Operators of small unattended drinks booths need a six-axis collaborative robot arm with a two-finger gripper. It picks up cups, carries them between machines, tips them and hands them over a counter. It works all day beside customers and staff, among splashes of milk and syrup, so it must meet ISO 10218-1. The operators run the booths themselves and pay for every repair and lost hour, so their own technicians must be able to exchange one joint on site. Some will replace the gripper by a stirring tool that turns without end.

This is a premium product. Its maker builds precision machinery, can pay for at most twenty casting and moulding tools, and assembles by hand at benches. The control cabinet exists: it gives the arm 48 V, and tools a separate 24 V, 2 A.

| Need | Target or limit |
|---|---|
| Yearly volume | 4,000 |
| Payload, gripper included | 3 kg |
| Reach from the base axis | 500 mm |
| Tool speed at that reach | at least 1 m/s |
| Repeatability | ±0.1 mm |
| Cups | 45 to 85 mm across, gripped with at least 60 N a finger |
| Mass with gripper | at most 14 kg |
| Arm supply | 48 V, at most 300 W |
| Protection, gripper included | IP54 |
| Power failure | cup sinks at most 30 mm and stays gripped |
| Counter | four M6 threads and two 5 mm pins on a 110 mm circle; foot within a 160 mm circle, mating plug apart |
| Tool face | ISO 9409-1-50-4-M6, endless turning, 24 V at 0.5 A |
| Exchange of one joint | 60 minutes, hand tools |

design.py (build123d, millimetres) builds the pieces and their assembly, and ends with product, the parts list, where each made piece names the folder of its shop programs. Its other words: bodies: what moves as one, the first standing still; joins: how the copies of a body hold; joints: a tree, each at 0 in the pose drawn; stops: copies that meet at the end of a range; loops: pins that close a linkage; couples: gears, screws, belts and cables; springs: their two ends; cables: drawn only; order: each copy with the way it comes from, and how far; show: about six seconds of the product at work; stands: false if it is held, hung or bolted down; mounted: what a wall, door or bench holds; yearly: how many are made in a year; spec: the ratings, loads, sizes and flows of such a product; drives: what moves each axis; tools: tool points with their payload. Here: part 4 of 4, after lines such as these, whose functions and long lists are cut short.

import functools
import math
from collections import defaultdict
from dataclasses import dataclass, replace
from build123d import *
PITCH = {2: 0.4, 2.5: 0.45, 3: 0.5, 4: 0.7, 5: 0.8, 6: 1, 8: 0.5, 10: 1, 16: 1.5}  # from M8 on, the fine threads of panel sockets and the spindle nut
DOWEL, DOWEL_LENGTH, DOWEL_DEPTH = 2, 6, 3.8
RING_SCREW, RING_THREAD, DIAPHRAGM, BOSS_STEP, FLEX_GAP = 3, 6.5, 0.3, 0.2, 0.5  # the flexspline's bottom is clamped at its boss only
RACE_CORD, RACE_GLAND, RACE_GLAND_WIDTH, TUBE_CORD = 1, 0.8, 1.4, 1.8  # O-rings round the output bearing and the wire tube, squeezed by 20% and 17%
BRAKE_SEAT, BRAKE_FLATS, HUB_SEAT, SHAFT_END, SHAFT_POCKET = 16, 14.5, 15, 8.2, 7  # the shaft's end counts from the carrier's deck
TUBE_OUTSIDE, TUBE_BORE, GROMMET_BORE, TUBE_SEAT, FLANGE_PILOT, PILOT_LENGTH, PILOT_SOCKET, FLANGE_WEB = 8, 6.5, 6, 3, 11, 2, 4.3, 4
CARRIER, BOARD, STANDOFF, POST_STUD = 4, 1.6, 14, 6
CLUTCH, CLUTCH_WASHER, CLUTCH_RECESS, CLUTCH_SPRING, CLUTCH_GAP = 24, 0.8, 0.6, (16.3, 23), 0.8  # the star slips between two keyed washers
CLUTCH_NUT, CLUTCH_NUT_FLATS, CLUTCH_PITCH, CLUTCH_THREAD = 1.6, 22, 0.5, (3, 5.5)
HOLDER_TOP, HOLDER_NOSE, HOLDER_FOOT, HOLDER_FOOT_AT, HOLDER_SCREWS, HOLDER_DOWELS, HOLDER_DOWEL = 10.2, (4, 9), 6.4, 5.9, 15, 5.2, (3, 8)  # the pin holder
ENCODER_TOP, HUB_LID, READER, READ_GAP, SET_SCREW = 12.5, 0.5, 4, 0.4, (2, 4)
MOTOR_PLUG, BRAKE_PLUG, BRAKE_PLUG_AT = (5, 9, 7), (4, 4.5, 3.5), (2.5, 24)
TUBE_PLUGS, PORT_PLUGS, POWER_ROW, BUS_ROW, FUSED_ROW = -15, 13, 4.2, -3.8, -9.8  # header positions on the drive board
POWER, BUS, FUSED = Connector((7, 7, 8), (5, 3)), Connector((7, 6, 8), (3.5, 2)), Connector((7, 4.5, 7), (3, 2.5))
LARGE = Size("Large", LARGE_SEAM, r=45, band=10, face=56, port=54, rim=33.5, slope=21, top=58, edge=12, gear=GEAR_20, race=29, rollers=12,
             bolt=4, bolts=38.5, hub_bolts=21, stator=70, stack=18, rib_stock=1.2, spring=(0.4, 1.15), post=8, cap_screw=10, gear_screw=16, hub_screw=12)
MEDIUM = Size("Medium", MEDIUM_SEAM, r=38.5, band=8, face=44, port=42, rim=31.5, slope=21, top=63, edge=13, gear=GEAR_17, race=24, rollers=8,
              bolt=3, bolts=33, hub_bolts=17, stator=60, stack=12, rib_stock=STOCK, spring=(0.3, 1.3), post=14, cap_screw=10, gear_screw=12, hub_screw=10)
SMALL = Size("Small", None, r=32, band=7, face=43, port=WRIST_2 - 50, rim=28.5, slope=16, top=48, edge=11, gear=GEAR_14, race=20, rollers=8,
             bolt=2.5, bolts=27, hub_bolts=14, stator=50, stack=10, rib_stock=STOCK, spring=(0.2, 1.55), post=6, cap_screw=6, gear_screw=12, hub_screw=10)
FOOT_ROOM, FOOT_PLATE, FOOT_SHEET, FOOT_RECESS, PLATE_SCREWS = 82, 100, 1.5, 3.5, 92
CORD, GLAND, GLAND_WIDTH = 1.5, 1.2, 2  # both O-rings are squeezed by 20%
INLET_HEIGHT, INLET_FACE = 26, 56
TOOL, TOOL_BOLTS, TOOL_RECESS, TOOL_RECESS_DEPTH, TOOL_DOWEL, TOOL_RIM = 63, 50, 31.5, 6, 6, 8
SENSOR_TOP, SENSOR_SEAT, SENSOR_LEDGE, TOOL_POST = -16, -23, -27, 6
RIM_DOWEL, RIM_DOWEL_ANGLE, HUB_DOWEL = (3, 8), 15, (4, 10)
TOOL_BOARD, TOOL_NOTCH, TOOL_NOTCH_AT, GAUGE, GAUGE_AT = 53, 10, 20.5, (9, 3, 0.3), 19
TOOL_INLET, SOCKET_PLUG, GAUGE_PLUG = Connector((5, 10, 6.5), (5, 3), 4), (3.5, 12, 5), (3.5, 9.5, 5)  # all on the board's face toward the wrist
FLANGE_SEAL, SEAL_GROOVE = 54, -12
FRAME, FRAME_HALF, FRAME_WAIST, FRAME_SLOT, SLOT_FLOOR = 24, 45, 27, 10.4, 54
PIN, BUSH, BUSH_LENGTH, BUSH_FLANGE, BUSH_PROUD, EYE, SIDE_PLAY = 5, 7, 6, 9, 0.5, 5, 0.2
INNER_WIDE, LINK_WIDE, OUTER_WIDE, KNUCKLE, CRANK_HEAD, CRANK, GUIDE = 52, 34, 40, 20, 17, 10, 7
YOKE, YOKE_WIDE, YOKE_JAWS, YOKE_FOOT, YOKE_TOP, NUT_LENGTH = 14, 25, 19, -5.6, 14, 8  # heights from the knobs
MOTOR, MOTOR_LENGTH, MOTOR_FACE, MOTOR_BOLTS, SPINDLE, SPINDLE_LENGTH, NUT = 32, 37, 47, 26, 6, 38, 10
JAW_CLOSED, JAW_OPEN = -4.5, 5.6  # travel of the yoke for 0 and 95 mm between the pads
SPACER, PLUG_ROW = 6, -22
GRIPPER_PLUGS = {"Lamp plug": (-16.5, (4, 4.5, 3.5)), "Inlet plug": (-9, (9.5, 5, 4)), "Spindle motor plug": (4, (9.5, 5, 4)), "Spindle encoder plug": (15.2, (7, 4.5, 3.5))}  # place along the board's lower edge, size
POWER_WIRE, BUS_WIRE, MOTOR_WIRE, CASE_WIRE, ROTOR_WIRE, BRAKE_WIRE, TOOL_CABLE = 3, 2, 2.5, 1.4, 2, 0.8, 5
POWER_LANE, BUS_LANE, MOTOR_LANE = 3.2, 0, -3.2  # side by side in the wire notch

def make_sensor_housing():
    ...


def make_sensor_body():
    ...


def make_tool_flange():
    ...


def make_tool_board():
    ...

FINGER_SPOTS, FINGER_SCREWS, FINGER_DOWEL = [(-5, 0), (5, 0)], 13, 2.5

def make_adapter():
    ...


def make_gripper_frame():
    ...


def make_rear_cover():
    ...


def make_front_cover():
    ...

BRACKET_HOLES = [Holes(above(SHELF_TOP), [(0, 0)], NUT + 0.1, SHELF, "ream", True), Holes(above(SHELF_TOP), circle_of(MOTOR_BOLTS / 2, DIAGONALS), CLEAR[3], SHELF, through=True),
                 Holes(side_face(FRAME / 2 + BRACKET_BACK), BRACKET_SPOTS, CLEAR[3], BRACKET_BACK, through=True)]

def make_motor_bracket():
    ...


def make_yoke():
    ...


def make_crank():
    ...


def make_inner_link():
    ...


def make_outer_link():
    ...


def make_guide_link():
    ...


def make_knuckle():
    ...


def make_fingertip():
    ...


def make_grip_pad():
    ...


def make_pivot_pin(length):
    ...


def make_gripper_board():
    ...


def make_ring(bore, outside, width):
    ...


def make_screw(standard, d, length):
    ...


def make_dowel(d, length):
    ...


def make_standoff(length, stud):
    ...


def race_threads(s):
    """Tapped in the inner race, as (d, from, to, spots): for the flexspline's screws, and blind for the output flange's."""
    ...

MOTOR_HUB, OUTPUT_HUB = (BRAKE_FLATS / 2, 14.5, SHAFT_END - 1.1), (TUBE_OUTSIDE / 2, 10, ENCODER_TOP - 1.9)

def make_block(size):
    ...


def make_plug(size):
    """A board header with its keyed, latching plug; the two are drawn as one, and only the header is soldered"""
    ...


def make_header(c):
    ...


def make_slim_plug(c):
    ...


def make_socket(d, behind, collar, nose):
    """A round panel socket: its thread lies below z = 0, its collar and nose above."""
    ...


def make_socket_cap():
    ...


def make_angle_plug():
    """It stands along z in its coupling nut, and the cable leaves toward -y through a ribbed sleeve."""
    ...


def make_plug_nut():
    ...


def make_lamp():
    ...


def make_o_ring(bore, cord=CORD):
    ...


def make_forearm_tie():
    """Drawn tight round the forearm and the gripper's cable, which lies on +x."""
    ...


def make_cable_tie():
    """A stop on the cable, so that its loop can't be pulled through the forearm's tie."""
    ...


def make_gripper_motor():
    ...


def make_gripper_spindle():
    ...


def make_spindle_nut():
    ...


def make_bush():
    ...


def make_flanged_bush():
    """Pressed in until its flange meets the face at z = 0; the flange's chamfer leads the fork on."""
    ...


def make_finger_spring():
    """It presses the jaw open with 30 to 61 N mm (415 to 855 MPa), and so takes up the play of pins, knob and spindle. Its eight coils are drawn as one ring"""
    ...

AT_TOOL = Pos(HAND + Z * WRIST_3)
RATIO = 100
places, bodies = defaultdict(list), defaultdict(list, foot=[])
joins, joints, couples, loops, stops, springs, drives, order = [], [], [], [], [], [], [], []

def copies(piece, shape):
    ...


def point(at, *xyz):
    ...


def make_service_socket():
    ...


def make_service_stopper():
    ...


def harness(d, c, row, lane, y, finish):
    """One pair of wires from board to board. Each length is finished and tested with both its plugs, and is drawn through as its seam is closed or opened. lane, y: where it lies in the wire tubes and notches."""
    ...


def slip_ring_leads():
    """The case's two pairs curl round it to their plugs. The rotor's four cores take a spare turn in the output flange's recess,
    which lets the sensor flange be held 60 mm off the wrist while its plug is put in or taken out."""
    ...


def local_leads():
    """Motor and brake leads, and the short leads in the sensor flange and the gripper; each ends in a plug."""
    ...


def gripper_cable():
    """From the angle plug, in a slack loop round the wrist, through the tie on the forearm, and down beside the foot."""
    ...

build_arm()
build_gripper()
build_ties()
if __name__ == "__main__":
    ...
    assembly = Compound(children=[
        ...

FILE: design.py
        *copies("Bus plug", make_slim_plug(BUS)),  # Bus plug
        *copies("Motor plug", make_plug(MOTOR_PLUG)),  # Motor plug
        *copies("Brake plug", make_plug(BRAKE_PLUG)),  # Brake plug
        *copies("Tool header", make_header(TOOL_INLET)),  # Tool header
        *copies("Tool plug", make_slim_plug(TOOL_INLET)),  # Tool plug
        *copies("Socket plug", make_plug(SOCKET_PLUG)),  # Socket plug
        *copies("Gauge plug", make_plug(GAUGE_PLUG)),  # Gauge plug
        *copies("Lamp plug", make_plug(GRIPPER_PLUGS["Lamp plug"][1])),  # Lamp plug
        *copies("Inlet plug", make_plug(GRIPPER_PLUGS["Inlet plug"][1])),  # Inlet plug
        *copies("Spindle motor plug", make_plug(GRIPPER_PLUGS["Spindle motor plug"][1])),  # Spindle motor plug
        *copies("Spindle encoder plug", make_plug(GRIPPER_PLUGS["Spindle encoder plug"][1])),  # Spindle encoder plug
        *copies("Arm connector", make_socket(16, INLET_FACE - FOOT_ROOM / 2, 3, 11)),  # Arm connector
        *copies("M8 socket", make_socket(8, 5, 1, 5)),  # M8 socket
        *copies("Socket cap", make_socket_cap()),  # Socket cap
        *copies("Bending gauge", make_block(GAUGE)),  # Bending gauge
        *copies("Shear gauge", make_block(GAUGE)),  # Shear gauge
        *copies("Flange seal", make_o_ring(FLANGE_SEAL)),  # Flange seal
        *copies("Foot seal", make_o_ring(FOOT_ROOM)),  # Foot seal
        *copies("Sensor housing", make_sensor_housing()),  # Sensor housing
        *copies("Sensor body", make_sensor_body()),  # Sensor body
        *copies("Tool flange", make_tool_flange()),  # Tool flange
        *copies("Tool board", make_tool_board()),  # Tool board
        *copies("Adapter", make_adapter()),  # Adapter
        *copies("Gripper frame", make_gripper_frame()),  # Gripper frame
        *copies("Front cover", make_front_cover()),  # Front cover
        *copies("Rear cover", make_rear_cover()),  # Rear cover
        *copies("Motor bracket", make_motor_bracket()),  # Motor bracket
        *copies("Yoke", make_yoke()),  # Yoke
        *copies("Gripper board", make_gripper_board()),  # Gripper board
        *copies("Crank", make_crank()),  # Crank
        *copies("Inner link", make_inner_link()),  # Inner link
        *copies("Outer link", make_outer_link()),  # Outer link
        *copies("Guide link", make_guide_link()),  # Guide link
        *copies("Knuckle", make_knuckle()),  # Knuckle
        *copies("Fingertip", make_fingertip()),  # Fingertip
        *copies("Grip pad", make_grip_pad()),  # Grip pad
        *copies("Gripper motor", make_gripper_motor()),  # Gripper motor
        *copies("Gripper spindle", make_gripper_spindle()),  # Gripper spindle
        *copies("Spindle nut", make_spindle_nut()),  # Spindle nut
        *copies("Service socket", make_service_socket()),  # Service socket
        *copies("Service stopper", make_service_stopper()),  # Service stopper
        *copies("Angle plug", make_angle_plug()),  # Angle plug
        *copies("Plug nut", make_plug_nut()),  # Plug nut
        *copies("Pivot pin 34", make_pivot_pin(LINK_WIDE)),  # Pivot pin 34
        *copies("Pivot pin 40", make_pivot_pin(OUTER_WIDE)),  # Pivot pin 40
        *copies("Pivot pin 52", make_pivot_pin(INNER_WIDE)),  # Pivot pin 52
        *copies("Bush", make_bush()),  # Bush
        *copies("Flanged bush", make_flanged_bush()),  # Flanged bush
        *copies("Finger spring", make_finger_spring()),  # Finger spring
        *copies("Status lamp", make_lamp()),  # Status lamp
        *copies("Forearm tie", make_forearm_tie()),  # Forearm tie
        *copies("Cable tie", make_cable_tie()),  # Cable tie
        *copies("Dowel", make_dowel(DOWEL, DOWEL_LENGTH)),  # Dowel
        *copies("Brake dowel", make_dowel(*HOLDER_DOWEL)),  # Brake dowel
        *copies("Finger dowel", make_dowel(FINGER_DOWEL, DOWEL_LENGTH)),  # Finger dowel
        *copies("Tool dowel", make_dowel(TOOL_DOWEL, 10)),  # Tool dowel
        *copies("Hub dowel", make_dowel(*HUB_DOWEL)),  # Hub dowel
        *copies("Rim dowel", make_dowel(*RIM_DOWEL)),  # Rim dowel
        *copies("Frame pin", make_dowel(PIN, FRAME)),  # Frame pin
        *copies("Spacer", make_ring(3.2, 6, SPACER)),  # Spacer
        *copies("Standoff", make_standoff(STANDOFF, CARRIER)),  # Standoff
        *copies("Tool board post", make_standoff(TOOL_POST, SENSOR_SEAT - SENSOR_LEDGE)),  # Tool board post
        *copies("Large cap post", make_standoff(LARGE.post, POST_STUD)),  # Large cap post
        *copies("Medium cap post", make_standoff(MEDIUM.post, POST_STUD)),  # Medium cap post
        *copies("Small cap post", make_standoff(SMALL.post, POST_STUD)),  # Small cap post
        *copies("Carrier screw", make_screw("ISO4762", 2.5, 10)),  # Carrier screw
        *copies("Brake screw", make_screw("ISO7380", 3, 16)),  # Brake screw
        *copies("Motor screw", make_screw("ISO7380", 3, 10)),  # Motor screw
        *copies("Adapter screw", make_screw("ISO10642", 6, 12)),  # Adapter screw
        *copies("Wrist screw", make_screw("ISO14581", 3, 8)),  # Wrist screw
        *copies("Screw M3x8", make_screw("ISO4762", 3, 8)),  # Screw M3x8
        *copies("Screw M3x10", make_screw("ISO4762", 3, 10)),  # Screw M3x10
        *copies("Screw M3x12", make_screw("ISO4762", 3, 12)),  # Screw M3x12
        *copies("Screw M4x10", make_screw("ISO4762", 4, 10)),  # Screw M4x10
        *copies("Screw M4x12", make_screw("ISO4762", 4, 12)),  # Screw M4x12
        *copies("Clamp screw M3x10", make_screw("ISO4762", 3, 10)),  # Clamp screw M3x10
        *copies("Clamp screw M4x12", make_screw("ISO4762", 4, 12)),  # Clamp screw M4x12
        *copies("Button screw M3x6", make_screw("ISO7380", 3, 6)),  # Button screw M3x6
        *copies("Sealing screw M3x6", make_screw("ISO7380", 3, 6)),  # Sealing screw M3x6
        *copies("Sealing screw M3x10", make_screw("ISO7380", 3, 10)),  # Sealing screw M3x10
    ])


def made(name, material, finish, **more):
    return {name: {"folder": name.lower().replace(" ", "_").replace("-", "_"), "material": material, "finish": finish, **more}}


def bought(name, what, material, finish, grams, **more):
    return {name: {"bought": what, "material": material, "finish": finish, "grams": grams, **more}}


def thread(d, z0, z1, male=True, spot=(0, 0), pitch=None):
    return {"male": male, "d": d, "pitch": pitch or PITCH[d], "from": [*spot, z0], "to": [*spot, z1]}


def hub_thread(tip, r, z):
    return [{"male": False, "d": SET_SCREW[0], "pitch": PITCH[SET_SCREW[0]], "from": [r, 0, z], "to": [tip, 0, z]}]


def standoff(name, length, stud):
    return bought(name, f"hexagon spacer M3 x {length}, male and female, stud {stud}", "brass", "brass", round(length / 7, 1),
                  threads=[thread(3, 0, -stud), thread(3, length, max(1, length - 8.5), False)])


def connector(name, what, finish, grams):
    what = f"latching {what}: side-entry header and slim keyed plug"
    return {**bought(f"{name} header", what, "plastic", finish, grams), **bought(f"{name} plug", what, "plastic", finish, 0.15)}


ALLOY, HARD_ALLOY, STEEL = "aluminium 6061-T6", "aluminium 7075-T6", "alloy steel 42CrMo4"
GREY, BLUE, BLACK = "#7d7870 paint", "#a3c3d1 plastic", "#232327 paint"
SOLENOID = "flanged tubular pull solenoid 13 x 14, conical pole with anti-residual shim, 1.2 N hot at 2 mm stroke, 48 V, 10 W to pull, chopped to 1 W to hold"
M8_PLUG = "moulded right-angle plug M8, 8 poles, with coupling nut"
CAPSULE = "capsule slip ring, 4 ways, 48 V 2 A"
STEADY = "sealed ball bearing MR128-2RS, 8 x 12 x 3.5"
SPINDLE_DRIVE = "spindle drive: 32 mm flat brushless motor 24 V 30 W, 0.03 N m, with encoder, planetary gearbox 15:1, thrust bearing and lead screw Tr6x1"


def sized_pieces(s, motor, grams):
    """The pieces of which each module size has its own. grams: stator, rotor, circular spline, flexspline, wave generator, outer and inner race."""
    gear = f"strain wave reducer set, cup type, high-torque series, size {s.gear.size}, {RATIO}:1"
    bearing = f"sealed crossed roller output bearing for strain wave size {s.gear.size}, flange {2 * s.gear_bore:g} x {s.rollers}, with mounting holes"  # its maker fits the flange to the order
    motor = f"frameless servo motor {s.stator} x {s.stack}, 48 V {motor}"
    tapped = [thread(d, z0, z1, False, spot) for d, z0, z1, spots in race_threads(s) for spot in spots]
    return {**made(f"{s.name} housing", "aluminium A380", GREY), **made(f"{s.name} cap", "PC-ABS", BLUE), **made(f"{s.name} cap gasket", "rubber NBR", "black rubber"),
            **made(f"{s.name} flat ring", "rubber NBR", "black rubber"), **made(f"{s.name} wear ring", "PTFE", "white plastic"),
            **made(f"{s.name} output flange", HARD_ALLOY, "aluminium"), **made(f"{s.name} wire tube", "stainless steel 304", "stainless steel"),
            **made(f"{s.name} motor shaft", STEEL, "steel", threads=[thread(BRAKE_SEAT, *(s.z_deck + z for z in CLUTCH_THREAD), pitch=CLUTCH_PITCH)]),
            **made(f"{s.name} carrier", ALLOY, "aluminium"), **made(f"{s.name} drive board", "FR4", "green plastic"),
            **bought(f"{s.name} stator", motor, "steel", "copper", grams[0]), **bought(f"{s.name} rotor", motor, "steel", "nickel", grams[1]),
            **bought(f"{s.name} circular spline", gear, "steel", "steel", grams[2]), **bought(f"{s.name} flexspline", gear, "steel", "blackened steel", grams[3]),
            **bought(f"{s.name} wave generator", gear, "steel", "chrome", grams[4]),
            **bought(f"{s.name} outer race", bearing, "steel", "steel", grams[5]), **bought(f"{s.name} inner race", bearing, "steel", "steel", grams[6], threads=tapped),
            **bought(f"{s.name} clutch spring", "wave spring washer {} x {} x {}, three waves, {} high when free".format(*CLUTCH_SPRING, *s.spring), "spring steel", "steel", round(1.6 * s.spring[0], 1), flexible=True),
            **standoff(f"{s.name} cap post", s.post, POST_STUD), f"{s.name} race seal": {"bought": f"ORING {2 * s.gear_bore:g}x{RACE_CORD}"},
            f"{s.name} gear screw": {"bought": f"ISO4762 M{s.bolt}x{s.gear_screw}"}, f"{s.name} flange screw": {"bought": f"ISO4762 M{s.bolt}x{s.hub_screw}"},
            f"{s.name} spline screw": {"bought": f"ISO4762 M{RING_SCREW}x{s.gear.ring_screw}"}, f"{s.name} cup screw": {"bought": "ISO4762 M{}x{}".format(*s.gear.boss_screw)}}


product = {
    "name": "Six-axis collaborative robot arm with two-finger gripper",
    "yearly": 4000,
    "pieces": {
        **sized_pieces(LARGE, "220 W, 0.7 N m rated at 3000 rpm, 0.12 N m/A", (330, 105, 100, 30, 90, 205, 220)),
        **sized_pieces(MEDIUM, "130 W, 0.4 N m rated at 3000 rpm, 0.12 N m/A", (175, 55, 62, 24, 55, 105, 95)),
        **sized_pieces(SMALL, "160 W, 0.25 N m rated at 6000 rpm, 0.06 N m/A", (105, 32, 42, 16, 32, 70, 65)),
        **made("Long-port housing", "aluminium A380", GREY),
        **made("Foot", ALLOY, "aluminium"), **made("Foot plate", "aluminium 5052-H32", "aluminium"),
        **made("Upper tube", ALLOY, "aluminium"), **made("Forearm tube", ALLOY, "aluminium"), **made("Elbow piece", "aluminium A356", GREY),
        **made("Large clamp half", HARD_ALLOY, "aluminium"), **made("Medium clamp half", HARD_ALLOY, "aluminium"), **made("Forearm clamp half", HARD_ALLOY, "aluminium"),
        **made("Forearm flat ring", "rubber NBR", "black rubber"),
        **made("Brake star", "spring steel", "blackened steel"), **made("Pin holder", "sintered steel", "steel"),
        **made("Clutch nut", "brass C360", "brass", threads=[thread(BRAKE_SEAT, 0, CLUTCH_NUT, False, pitch=CLUTCH_PITCH)]),
        **made("Clutch washer", "phosphor bronze", "bronze"), **made("Brake pin", STEEL, "steel"), **made("Brake spring", "stainless steel 304", "stainless steel"),
        **made("Sensor housing", ALLOY, "aluminium"), **made("Sensor body", HARD_ALLOY, "aluminium"), **made("Tool flange", ALLOY, "aluminium"), **made("Tool board", "FR4", "green plastic"),
        **made("Adapter", ALLOY, "aluminium"), **made("Gripper frame", ALLOY, BLACK), **made("Motor bracket", ALLOY, "aluminium"), **made("Yoke", "phosphor bronze", "bronze"),
        **made("Front cover", "aluminium A380", BLACK), **made("Rear cover", "aluminium A380", BLACK), **made("Gripper board", "FR4", "green plastic"),
        **made("Crank", HARD_ALLOY, "aluminium"), **made("Inner link", ALLOY, BLACK), **made("Outer link", ALLOY, BLACK), **made("Guide link", ALLOY, BLACK),
        **made("Knuckle", ALLOY, "aluminium"), **made("Fingertip", ALLOY, "aluminium"), **made("Grip pad", "rubber NBR", "black rubber"),
        **{k: v for width in (LINK_WIDE, OUTER_WIDE, INNER_WIDE) for k, v in made(f"Pivot pin {width}", "stainless steel 303", "stainless steel").items()},
        "Bearing outer ring": {"bought": "BEARING 6802"}, "Bearing inner ring": {"bought": "BEARING 6802"},
        "Rear bearing outer ring": {"bought": "BEARING 6803"}, "Rear bearing inner ring": {"bought": "BEARING 6803"},
        **bought("Tube bearing outer ring", STEADY, "steel", "steel", 0.6), **bought("Tube bearing inner ring", STEADY, "steel", "steel", 0.4),
        "Hub set screw": {"bought": "ISO4026 M{}x{}".format(*SET_SCREW)},
        "Carrier screw": {"bought": "ISO4762 M2.5x10"}, "Motor screw": {"bought": "ISO7380 M3x10"}, "Adapter screw": {"bought": "ISO10642 M6x12"},
        **{f"Screw {size}": {"bought": f"ISO4762 {size}", "finish": "stainless steel"} for size in ("M3x8", "M3x10", "M3x12", "M4x10", "M4x12")},
        **{f"Clamp screw {size}": {"bought": f"ISO4762 {size}", "finish": "zinc steel"} for size in ("M3x10", "M4x12")},
        "Button screw M3x6": {"bought": "ISO7380 M3x6", "finish": "stainless steel"},
        **{k: v for n in (6, 10) for k, v in bought(f"Sealing screw M3x{n}", f"button head sealing screw M3x{n} with a rubber ring under its head", "stainless steel", "stainless steel", n / 12,
                                                    threads=[thread(3, 0, -n)]).items()},
        "Dowel": {"bought": f"ISO2338 {DOWEL}x{DOWEL_LENGTH}"}, "Tool dowel": {"bought": f"ISO2338 {TOOL_DOWEL}x10"}, "Frame pin": {"bought": f"ISO2338 {PIN}x{FRAME}"},
        "Finger dowel": {"bought": f"ISO2338 {FINGER_DOWEL}x{DOWEL_LENGTH}"}, "Hub dowel": {"bought": "ISO2338 {}x{}".format(*HUB_DOWEL)}, "Rim dowel": {"bought": "ISO2338 {}x{}".format(*RIM_DOWEL)},
        "Brake screw": {"bought": "ISO7380 M3x16"}, "Brake dowel": {"bought": "ISO2338 {}x{}".format(*HOLDER_DOWEL)},
        "Flange seal": {"bought": f"ORING {FLANGE_SEAL}x{CORD}"}, "Foot seal": {"bought": f"ORING {FOOT_ROOM}x{CORD}"}, "Pilot seal": {"bought": f"ORING {TUBE_OUTSIDE}x{TUBE_CORD}"},
        **bought("Wrist screw", "countersunk six-lobe screw ISO 14581 M3x8", "steel", "zinc steel", 0.5, threads=[thread(3, -1.25, -8)]),
        **standoff("Standoff", STANDOFF, CARRIER), **standoff("Tool board post", TOOL_POST, SENSOR_SEAT - SENSOR_LEDGE),
        **bought("Spacer", f"nylon spacer 3.2 x 6 x {SPACER}", "PA6", "white plastic", 0.15), **bought("Grommet", f"nylon push-in cable grommet, {GROMMET_BORE} bore", "PA6", "black plastic", 0.1),
        **bought("Slip ring case", CAPSULE, "plastic", "black plastic", 0.5), **bought("Slip ring rotor", CAPSULE, "plastic", "gold", 1.5),
        **bought("Slip ring grommet", "rubber grommet for a 10 mm hole in a 1.6 mm panel", "rubber NBR", "black rubber", 0.2),
        **bought("Lip seal", "shaft lip seal 14 x 21 x 3", "rubber NBR", "black rubber", 1), **bought("Tube seal", "shaft lip seal 8 x 12 x 3", "rubber NBR", "black rubber", 0.4),
        **bought("Preload spring", "wave spring washer 20 x 23.6 x 0.25 for ball bearings, 1.5 high when free, 20 N at 0.6 high", "spring steel", "steel", 0.25, flexible=True),
        **bought("Plunger stop", "nylon shim washer 4.2 x 6.4 x 0.5", "PA6", "white plastic", 0.01),  # keeps the dropped plunger from clinging to the steel holder
        **bought("Seat retaining ring", "single-turn spiral retaining ring for a 26 bore, 0.5 thick", "spring steel", "steel", 0.5, flexible=True),
        **bought("Journal retaining ring", "single-turn spiral retaining ring for a 17 shaft, 0.5 thick", "spring steel", "steel", 0.3, flexible=True),
        **bought("Cam snap ring", "circlip DIN 471 12 x 1", "spring steel", "blackened steel", 0.5, flexible=True),
        **bought("Motor encoder ring", "magnetic code ring 29 mm on a hub, incremental", "aluminium", "dark grey plastic", 8, threads=hub_thread(*MOTOR_HUB)),
        **bought("Output encoder ring", "magnetic code ring 20 mm on a hub, absolute, 19 bit", "aluminium", "dark grey plastic", 3, threads=hub_thread(*OUTPUT_HUB)),
        **bought("Encoder reader", "magnetic encoder read head 3.3 V, SPI", "plastic", "black plastic", 0.1),
        **bought("Motor encoder reader", "magnetic encoder read head 3.3 V, SPI, on a riser", "plastic", "black plastic", 0.2),
        **bought("Brake solenoid", SOLENOID, "steel", "zinc steel", 12), **bought("Solenoid plunger", SOLENOID, "steel", "steel", 0.8),
        **connector("Power", "2-pole connector 8 A", "black plastic", 0.8), **connector("Bus", "2-pole signal connector", "white plastic", 0.5),
        **connector("Slip ring", "2-pole connector 2 A", "black plastic", 0.4), **connector("Tool", "4-pole connector 2 A", "white plastic", 0.6),
        **bought("Motor plug", "latching 3-pole connector 8 A, header and plug", "plastic", "black plastic", 1),
        **bought("Brake plug", "keyed 2-pole connector, 1.25 pitch, 1 A, header and plug", "plastic", "white plastic", 0.1),
        **bought("Socket plug", "keyed 8-pole connector, 1.25 pitch, 1 A, header and plug", "plastic", "white plastic", 0.4),
        **bought("Gauge plug", "keyed 6-pole connector, 1.25 pitch, gold contacts, header and plug", "plastic", "white plastic", 0.3),
        **bought("Inlet plug", "keyed 4-pole connector, 2 pitch, 3 A, side-entry header and plug", "plastic", "white plastic", 0.4),
        **bought("Lamp plug", "keyed 2-pole connector, 1.25 pitch, side-entry header and plug", "plastic", "white plastic", 0.1),

        **bought("Spindle motor plug", "keyed 3-pole connector, 3 pitch, 5 A, side-entry header and plug", "plastic", "black plastic", 0.5),
        **bought("Spindle encoder plug", "keyed 4-pole connector, 1.25 pitch, side-entry header and plug", "plastic", "white plastic", 0.2),
        **bought("Bending gauge", "foil strain gauge, full bridge for double bending, two pairs of grids 7 mm apart, 1000 ohm", "plastic", "#c98a2c plastic", 0.02),
        **bought("Shear gauge", "foil strain gauge, full bridge, four grids at 45 degrees, 1000 ohm", "plastic", "#c98a2c plastic", 0.02),
        **bought("Arm connector", "sealed panel socket M16, 48 V 12 A with two bus poles and earth", "brass", "nickel", 35, threads=[thread(16, 0, FOOT_ROOM / 2 - INLET_FACE)]),
        **bought("M8 socket", "sealed panel socket M8, 8 poles", "brass", "nickel", 4, threads=[thread(8, 0, -5), thread(8, 1, 6, pitch=1)]),
        **bought("Socket cap", "screw cap for M8 sockets", "aluminium", "aluminium", 1, threads=[thread(8, 0, 5.5, False, pitch=1)]),
        **bought("Angle plug", M8_PLUG, "plastic", "black plastic", 7), **bought("Plug nut", M8_PLUG, "brass", "nickel", 2, threads=[thread(8, 0, 5.5, False, pitch=1)]),
        **bought("Status lamp", "blue LED 3 mm on wires", "plastic", "#3a6cff plastic", 0.2), **bought("Service socket", "upright USB socket", "steel", "blackened steel", 1),
        **bought("Service stopper", "rubber stopper for an upright USB socket in a 9 x 4 slot", "rubber NBR", "black rubber", 0.1),
        **bought("Gripper motor", SPINDLE_DRIVE, "steel", "steel", 150, threads=[thread(3, 0, -6, False, spot) for spot in BRACKET_HOLES[1].spots]),
        **bought("Gripper spindle", SPINDLE_DRIVE, "steel", "steel", 9), **bought("Spindle nut", SPINDLE_DRIVE, "bronze", "bronze", 3.5, threads=[thread(NUT, YOKE_TOP - NUT_LENGTH, YOKE_TOP)]),
        **bought("Bush", f"wrapped plain bush {PIN} x {BUSH} x {BUSH_LENGTH}, PTFE lined", "bronze", "bronze", 0.9),
        **bought("Flanged bush", f"flanged plain bush {PIN} x {BUSH} x {BUSH_LENGTH}, flange {BUSH_FLANGE}, PTFE lined", "bronze", "bronze", 1),
        **bought("Finger spring", "torsion spring, wire 0.9, 7.7 outside, 8 coils, 0.61 N mm a degree, wound up 72 degrees as drawn", "stainless spring steel 301", "stainless steel", 1),
        **bought("Forearm tie", "nylon cable tie 200 x 4", "PA6", "white plastic", 1, flexible=True), **bought("Cable tie", "nylon cable tie 100 x 4", "PA6", "white plastic", 0.3, flexible=True),
    },
    # Gear, spline, cup and flange screws are of class 12.9, clamp screws of class 10.9, tightened to 4 kN (M4) and 2.3 kN (M3). The caps' sealing screws go in dry, as threadlocker cracks PC-ABS; their rubber rings keep them from turning.
    # Every other screw and every standoff goes in with a removable threadlocker, which also seals the threads of the gear room; joins list it only on the pivots
    # The gear room is closed by the race seal, the pilot seal and two lip seals; flange sealant on the six rib ends closes the holes of the gear screws. Sealant also closes the edges of the gripper's covers.
    "bodies": dict(bodies), "joins": joins, "joints": joints, "stops": stops, "loops": loops, "couples": couples, "springs": springs, "drives": drives, "order": order,
    "tools": [{"on": "Tool flange-1", "at": point(AT_TOOL, 0, 0, 0), "payload_kg": 3}],
    # 48 V, 6.3 A (300 W) at most, from the control box through the arm connector. The box's stop buttons make a category 1 stop: the drives halt the arm within 0.5 s,
    #   then a timed safety relay cuts this rail and the gripper's 24 V rail and ends the run telegrams, so that the brake pins drop on standing stars.
    #   The box holds the mains parts, the fuses of both rails and the braking resistor; its earth reaches the foot through the connector's shell.
    #   The red power pair and the white RS-485 pair pass from board to board through wire tubes and side ports, and through a 1.5 A fuse over the slip ring to the tool board.
    #   The box biases and terminates its end of each RS-485 pair; 120 ohms on the tool board and on the gripper board close the far ends.
    # Each drive board: a three-phase bridge with two phase-current amplifiers feeds the stator through motor plug and lead (5.8, 3.3 or 4.2 A rated and 7, 5 or 5 A peak by size);
    #   two switches in series and a diode feed the solenoid through its plug; 12 V, 0.1 A for the gate drivers, with 10 ohms in each gate; 3.3 V, 0.25 A for both controllers, transceiver and three encoder readers.
    #   The second controller has an output reader of its own. Without run telegrams, beyond the travel limits, or if the two disagree, it cuts the gate drivers' supply and the solenoid,
    #   so that 10k from each gate to its source holds the bridge off, and the brake pin drops even while a coasting motor feeds the rail. Only such a fault or a power failure drops it at speed. At each start the motor tries its clutch against the dropped pin.
    # Tool board: 2.5 V, 15 mA for the six strain gauge bridges, one plug a beam; 3.3 V for their converter; 24 V, 0.6 A for the capped M8 socket, on its own plug.
    #   The socket's supply is off until the controller turns on its electronic fuse, which limits it to 0.7 A, under the converter's 1 A; a suppressor clamps it, and both outputs protect themselves.
    # 24 V, 1.5 A from the control box's stop contactors through the outside cable and the angle plug: gripper board, and from it, each on a plug, spindle motor, its encoder and the lamp.
    #   After a stop the lead screw keeps the grip; two screws, reached from outside, free each fingertip.
    #   This cable is dressed for the booth's work, and would be tied anew for whole turns of base or wrists. Each pair or bundle is drawn as one round cable
    "cables": [*harness(POWER_WIRE, POWER, POWER_ROW, 1.05, POWER_LANE, "red rubber"), *harness(BUS_WIRE, BUS, BUS_ROW, -1.55, BUS_LANE, "white rubber"), *slip_ring_leads(), *local_leads(), gripper_cable()],
    "show": [{"move": {"shoulder": -100, "elbow": 28, "wrist 1": 18, "wrist 3": 90, "grip": JAW_OPEN}, "seconds": 1.5},
             {"move": {"shoulder": -122, "elbow": 52, "wrist 1": 20}, "seconds": 0.7},
             {"move": {"grip": 0}, "seconds": 0.6},
             {"move": {"base": -100, "shoulder": -90, "elbow": 45, "wrist 1": 45, "wrist 2": 30}, "seconds": 1.4},
             {"move": {"wrist 3": 190}, "seconds": 0.7},
             {"move": {"base": 0, "shoulder": 0, "elbow": 0, "wrist 1": 0, "wrist 2": 0, "wrist 3": 0}, "seconds": 1.6}],
    "stands": False, "mounted": ["Foot-1"],
    "spec": {"grams": 12200, "volts": 48, "watts": 300, "ip": 54, "mates": [["Foot-1", "PCD 110"], ["Tool flange-1", "PCD 50"]]},  # 11.2 kg arm and 1 kg gripper
}
